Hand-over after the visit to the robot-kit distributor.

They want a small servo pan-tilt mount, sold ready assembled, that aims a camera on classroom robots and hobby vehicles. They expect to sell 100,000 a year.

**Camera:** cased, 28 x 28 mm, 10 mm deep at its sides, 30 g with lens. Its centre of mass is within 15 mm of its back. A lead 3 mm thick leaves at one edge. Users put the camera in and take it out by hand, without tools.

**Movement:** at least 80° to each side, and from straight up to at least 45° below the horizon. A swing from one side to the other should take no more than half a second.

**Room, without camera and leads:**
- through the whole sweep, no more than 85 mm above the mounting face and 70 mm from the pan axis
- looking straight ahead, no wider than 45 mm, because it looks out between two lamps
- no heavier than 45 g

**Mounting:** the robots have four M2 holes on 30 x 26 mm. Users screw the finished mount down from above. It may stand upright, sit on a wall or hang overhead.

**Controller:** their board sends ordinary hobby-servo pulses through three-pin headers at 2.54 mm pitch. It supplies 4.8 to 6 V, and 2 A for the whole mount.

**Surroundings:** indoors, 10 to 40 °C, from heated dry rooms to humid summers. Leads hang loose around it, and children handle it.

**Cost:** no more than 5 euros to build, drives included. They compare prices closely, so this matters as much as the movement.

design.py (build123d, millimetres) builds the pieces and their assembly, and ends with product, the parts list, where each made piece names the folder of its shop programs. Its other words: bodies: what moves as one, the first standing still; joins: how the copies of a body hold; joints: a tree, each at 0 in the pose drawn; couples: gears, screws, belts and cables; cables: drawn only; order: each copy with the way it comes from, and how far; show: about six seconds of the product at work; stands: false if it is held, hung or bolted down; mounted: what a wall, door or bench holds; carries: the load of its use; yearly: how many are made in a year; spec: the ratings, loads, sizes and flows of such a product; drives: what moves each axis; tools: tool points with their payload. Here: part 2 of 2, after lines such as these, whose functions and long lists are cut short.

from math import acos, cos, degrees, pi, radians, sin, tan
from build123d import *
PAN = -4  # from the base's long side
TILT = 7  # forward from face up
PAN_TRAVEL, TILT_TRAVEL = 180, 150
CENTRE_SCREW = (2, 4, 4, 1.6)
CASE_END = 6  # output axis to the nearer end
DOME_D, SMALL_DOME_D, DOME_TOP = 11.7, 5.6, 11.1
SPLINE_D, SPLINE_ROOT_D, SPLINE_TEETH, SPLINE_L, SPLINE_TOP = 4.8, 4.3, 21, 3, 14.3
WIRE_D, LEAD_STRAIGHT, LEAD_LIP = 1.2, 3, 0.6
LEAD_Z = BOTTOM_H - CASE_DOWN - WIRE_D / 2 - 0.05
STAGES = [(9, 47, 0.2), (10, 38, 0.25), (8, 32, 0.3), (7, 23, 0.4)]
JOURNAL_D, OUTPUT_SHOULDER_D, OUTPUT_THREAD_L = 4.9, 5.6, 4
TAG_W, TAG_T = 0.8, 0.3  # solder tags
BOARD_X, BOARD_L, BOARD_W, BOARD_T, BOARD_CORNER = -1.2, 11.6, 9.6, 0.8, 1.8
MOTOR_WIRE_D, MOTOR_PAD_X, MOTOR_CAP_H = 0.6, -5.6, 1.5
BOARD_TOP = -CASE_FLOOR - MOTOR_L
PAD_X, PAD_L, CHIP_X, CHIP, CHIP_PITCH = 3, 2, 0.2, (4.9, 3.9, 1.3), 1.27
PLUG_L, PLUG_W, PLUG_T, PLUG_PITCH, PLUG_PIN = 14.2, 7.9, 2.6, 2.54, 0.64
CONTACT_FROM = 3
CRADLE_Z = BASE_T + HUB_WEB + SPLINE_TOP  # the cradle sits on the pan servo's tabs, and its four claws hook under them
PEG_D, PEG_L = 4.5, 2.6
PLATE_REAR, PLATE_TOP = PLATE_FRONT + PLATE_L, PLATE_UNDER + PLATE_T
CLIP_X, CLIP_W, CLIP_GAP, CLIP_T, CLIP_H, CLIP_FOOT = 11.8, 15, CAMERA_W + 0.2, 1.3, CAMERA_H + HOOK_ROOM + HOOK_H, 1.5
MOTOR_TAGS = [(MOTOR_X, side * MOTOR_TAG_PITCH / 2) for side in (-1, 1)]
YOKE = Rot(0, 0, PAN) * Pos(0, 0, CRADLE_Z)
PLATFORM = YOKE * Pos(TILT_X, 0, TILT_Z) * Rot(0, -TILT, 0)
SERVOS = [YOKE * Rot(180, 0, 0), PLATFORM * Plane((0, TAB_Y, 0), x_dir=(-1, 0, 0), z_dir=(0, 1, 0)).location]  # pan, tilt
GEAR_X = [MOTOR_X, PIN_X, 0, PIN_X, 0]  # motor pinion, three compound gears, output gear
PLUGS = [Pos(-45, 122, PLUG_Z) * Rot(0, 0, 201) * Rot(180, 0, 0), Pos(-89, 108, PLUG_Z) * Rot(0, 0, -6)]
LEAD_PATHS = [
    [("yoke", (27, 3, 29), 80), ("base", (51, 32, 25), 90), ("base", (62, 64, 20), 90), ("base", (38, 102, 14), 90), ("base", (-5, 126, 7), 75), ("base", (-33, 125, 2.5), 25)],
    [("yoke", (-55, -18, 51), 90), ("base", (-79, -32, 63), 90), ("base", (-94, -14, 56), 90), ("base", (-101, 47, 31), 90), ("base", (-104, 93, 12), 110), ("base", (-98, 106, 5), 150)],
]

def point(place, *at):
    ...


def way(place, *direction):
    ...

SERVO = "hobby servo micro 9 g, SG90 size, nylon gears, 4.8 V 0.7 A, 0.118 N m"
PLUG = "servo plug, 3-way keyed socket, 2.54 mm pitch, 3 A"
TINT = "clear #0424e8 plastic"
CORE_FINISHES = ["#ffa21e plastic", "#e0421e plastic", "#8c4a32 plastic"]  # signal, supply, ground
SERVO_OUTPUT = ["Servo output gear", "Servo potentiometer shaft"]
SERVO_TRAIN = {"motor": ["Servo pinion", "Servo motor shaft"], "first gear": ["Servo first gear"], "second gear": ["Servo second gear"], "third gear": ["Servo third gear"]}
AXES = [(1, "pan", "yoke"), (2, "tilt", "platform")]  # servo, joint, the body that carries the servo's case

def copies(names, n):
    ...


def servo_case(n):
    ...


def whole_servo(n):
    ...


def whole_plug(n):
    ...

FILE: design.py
def lead(n, body):
    """Three cores side by side, from the pads of a servo's board to the contacts of its plug."""
    servo, plug, path = SERVOS[n - 1], PLUGS[n - 1], LEAD_PATHS[n - 1]
    spots = [Vector(point(servo, CASE_END + LEAD_STRAIGHT, 0, LEAD_Z)), *[Vector(at) for _, at, _ in path], plug.position]
    cores = []
    for k, finish in zip((1, 0, -1), CORE_FINISHES):
        through = [[body, point(servo, x, k * WIRE_D, LEAD_Z), way(servo, 1, 0, 0)] for x in (PAD_X, CASE_END + LEAD_STRAIGHT)]
        for (on, _, roll), before, at, after in zip(path, spots, spots[1:], spots[2:]):
            heading = ((at - before).normalized() + (after - at).normalized()).normalized()
            right = heading.cross(Vector(UP)).normalized()
            side = right * cos(radians(roll)) + right.cross(heading) * sin(radians(roll))
            through.append([on, list(at + side * k * WIRE_D), list(heading)])
        through += [["base", point(plug, x, k * PLUG_PITCH, 0), way(plug, 1, 0, 0)] for x in (0, CONTACT_FROM)]
        cores.append({"d": WIRE_D, "finish": finish, "through": through})
    return cores


def motor_wires(n, body):
    servo, z = SERVOS[n - 1], BOARD_TOP - BOARD_T - TAG_T - MOTOR_WIRE_D / 2
    return [{"d": MOTOR_WIRE_D, "finish": CORE_FINISHES[1], "through": [[body, point(servo, at, y, z), way(servo, -1, 0, 0)] for at in (MOTOR_PAD_X, x + TAG_T / 2)]} for x, y in MOTOR_TAGS]


def gear_couples(n, joint):
    """Each shaft of the train follows the next slower one. Seen from the case, the output turns against the joint."""
    shafts = [f"{joint} {name}" for name in SERVO_TRAIN] + [joint]
    gears = [names[0] for names in SERVO_TRAIN.values()] + [SERVO_OUTPUT[0]]
    return [{"follows": shafts[k], "drive": shafts[k + 1], "ratio": wheel / pinion * (1 if shafts[k + 1] == joint else -1), "between": copies(gears[k:k + 2], n)}
            for k, (pinion, wheel, _) in reversed(list(enumerate(STAGES)))]


def servo_part(material, finish, grams, **more):
    return {"bought": SERVO, "material": material, "finish": finish, "grams": grams, **more}


UP, DOWN, DRIVE_SIDE, IDLER_SIDE = [0, 0, 1], [0, 0, -1], way(YOKE, 0, 1, 0), way(YOKE, 0, -1, 0)

product = {
    "name": "Mini pan-tilt mount with two micro servos",
    "yearly": 100000,
    "pieces": {
        "Base": {"folder": "base", "material": "PA6", "finish": "black plastic"},
        "Drive frame": {"folder": "drive_frame", "material": "PA6", "finish": "black plastic"},
        "Idler frame": {"folder": "idler_frame", "material": "PA6", "finish": "black plastic"},
        "Platform": {"folder": "platform", "material": "PA6", "finish": "black plastic"},
        "Cross horn": {"bought": "servo horn, four arms, 21-tooth 4.8 spline, long arms trimmed", "material": "acetal (POM)", "finish": "white plastic", "grams": 0.4},
        "Arm horn": {"bought": "servo horn, one arm, 21-tooth 4.8 spline", "material": "acetal (POM)", "finish": "white plastic", "grams": 0.25},
        "Arm screw": {"bought": "TAPPING 1.4x3", "finish": "nickel"},  # blunt end
        "Centre screw": {"bought": "ISO7045 M2x4", "finish": "nickel"},
        "Bracket screw": {"bought": "TAPPING 2x8", "finish": "nickel"},
        "Tab screw": {"bought": "TAPPING 2x5", "finish": "nickel"},  # blunt end
        # One servo weighs 9 g
        "Servo gear cover": servo_part("PC", TINT, 1),
        "Servo middle case": servo_part("PC", TINT, 0.95),
        "Servo bottom cover": servo_part("PC", TINT, 0.5),
        "Servo case screw": servo_part("steel", "nickel", 0.12),
        "Servo motor": servo_part("steel", "zinc steel", 3.7),
        "Servo motor cap": servo_part("PA6", "black plastic", 0.2),
        "Servo motor shaft": servo_part("steel", "steel", 0.05),
        "Servo pinion": servo_part("PA6", "white plastic", 0.01),
        "Servo first gear": servo_part("PA6", "white plastic", 0.13),
        "Servo second gear": servo_part("PA6", "white plastic", 0.12),
        "Servo third gear": servo_part("PA6", "white plastic", 0.2),
        "Servo output gear": servo_part("PA6", "white plastic", 0.3, threads=[
            {"male": False, "d": CENTRE_SCREW[0], "pitch": 0.4, "from": [0, 0, SPLINE_TOP], "to": [0, 0, SPLINE_TOP - OUTPUT_THREAD_L]}]),
        "Servo gear pin": servo_part("steel", "steel", 0.11),
        "Servo potentiometer": servo_part("bakelite", "black plastic", 0.75),
        "Servo potentiometer shaft": servo_part("steel", "steel", 0.12),
        "Servo board": servo_part("FR4", "#0c2a24 plastic", 0.3),
        "Servo chip": servo_part("epoxy", "black plastic", 0.08),
        "Plug housing": {"bought": PLUG, "material": "PBT-GF30", "finish": "black plastic", "grams": 0.26},
        "Plug contact": {"bought": PLUG, "material": "brass C260", "finish": "brass", "grams": 0.06},
    },
    "bodies": {
        "base": ["Base-1", "Cross horn-1", "Centre screw-1", *[f"Arm screw-{k}" for k in (1, 2, 3, 4)], *copies(SERVO_OUTPUT, 1)],
        "yoke": ["Drive frame-1", "Idler frame-1", "Bracket screw-1", "Bracket screw-2", "Arm horn-1", "Arm screw-5", "Arm screw-6", "Centre screw-2", *servo_case(1), *copies(SERVO_OUTPUT, 2)],
        "platform": ["Platform-1", "Tab screw-1", "Tab screw-2", *servo_case(2)],
        **{f"{joint} {shaft}": copies(names, n) for n, joint, _ in AXES for shaft, names in SERVO_TRAIN.items()},
    },
    # The pan servo is shut in by form: two screws close the cradle on its seam, the claws trap the tabs, and the crush ribs take up the side play
    "joins": [],
    # The ranges are the controller's; the only stops are those inside the servos, beyond them
    "joints": [
        {"name": "pan", "type": "hinge", "on": "base", "moves": "yoke", "at": [0, 0, CRADLE_Z - DOME_TOP], "axis": UP, "range": [-PAN_TRAVEL / 2 - PAN, PAN_TRAVEL / 2 - PAN]},
        {"name": "tilt", "type": "hinge", "on": "yoke", "moves": "platform", "at": point(PLATFORM, 0, 0, 0), "axis": IDLER_SIDE, "range": [-TILT, TILT_TRAVEL - TILT]},
        *[{"name": f"{joint} {shaft}", "type": "hinge", "on": body, "moves": f"{joint} {shaft}", "at": point(SERVOS[n - 1], x, 0, 0), "axis": way(SERVOS[n - 1], 0, 0, -1)}
          for n, joint, body in AXES for shaft, x in zip(SERVO_TRAIN, GEAR_X)],
    ],
    "couples": [couple for n, joint, _ in AXES for couple in gear_couples(n, joint)],
    # Stall torque and free speed at 4.8 V; a third of the stall torque in steady use
    "drives": [{"joint": joint, "by": copies(["Servo gear cover", "Servo output gear"], n), "rated": 0.04, "peak": 0.118, "speed": 500, "brake": False} for n, joint, _ in AXES],
    "tools": [{"on": "Platform-1", "at": point(PLATFORM, CLIP_X, 0, PLATE_TOP + CLIP_H), "payload_kg": 0.03}],
    # Supply: one rail, 4.8 to 6 V and 2 A, from the user's controller, which is left out; taking it away stops both drives.
    # Each lead (28 AWG, 0.7 A at stall) brings ground (brown), supply (red) and the 50 Hz pulse (orange) from its plug to its servo's board.
    # That board drives the motor through two wires and reads the 5 kilohm potentiometer, whose three legs are soldered into it. There is no brake, fan or stop button.
    "cables": [cable for n, _, body in AXES for cable in lead(n, body) + motor_wires(n, body)],
    # Each servo is driven to its setting before its spline goes into the horn.
    "order": [
        {"put": ["Base-1"]},
        {"put": ["Cross horn-1"], "from": UP, "travel": 15},
        {"put": [f"Arm screw-{k}" for k in (1, 2, 3, 4)], "from": DOWN, "travel": 10},
        {"group": "head", "steps": [
            {"put": ["Drive frame-1"]},
            {"put": ["Arm horn-1"], "from": DRIVE_SIDE, "travel": 10},
            {"put": ["Arm screw-5", "Arm screw-6"], "from": IDLER_SIDE, "travel": 25},
            {"put": whole_servo(1), "from": IDLER_SIDE, "travel": 25},
            {"put": whole_servo(2), "from": IDLER_SIDE, "travel": 30},
            {"put": ["Centre screw-2"], "from": DRIVE_SIDE, "travel": 10},
            {"put": ["Idler frame-1"], "from": IDLER_SIDE, "travel": 25},
            {"put": ["Bracket screw-1", "Bracket screw-2"], "from": IDLER_SIDE, "travel": 30},
            {"put": ["Platform-1"], "path": [way(PLATFORM, 0, -PEG_L, 0), way(PLATFORM, 0, 0, 25)]},
            {"put": ["Tab screw-1", "Tab screw-2"], "from": DRIVE_SIDE, "travel": 30},
        ]},
        {"put": ["@head"], "from": UP, "travel": 20},
        {"put": ["Centre screw-1"], "from": DOWN, "travel": 10},
        *[{"put": whole_plug(n), "from": UP, "travel": 10} for n in (1, 2)],
    ],
    "show": [
        {"move": {"tilt": 80}, "seconds": 1},
        {"move": {"pan": 70}, "seconds": 1},
        {"move": {"pan": -70, "tilt": 55}, "seconds": 1.6},
        {"move": {"pan": 0, "tilt": 130}, "seconds": 1.2},
        {"move": {"tilt": 0}, "seconds": 1.2},
    ],
    "carries": [{"on": ["Platform-1"], "newtons": 0.3}],
    # The head overhangs the base, which the user screws down
    "stands": False,
    "mounted": ["Base-1"],
    "spec": {"grams": 37, "size": [None, None, 67], "volts": 4.8},
}
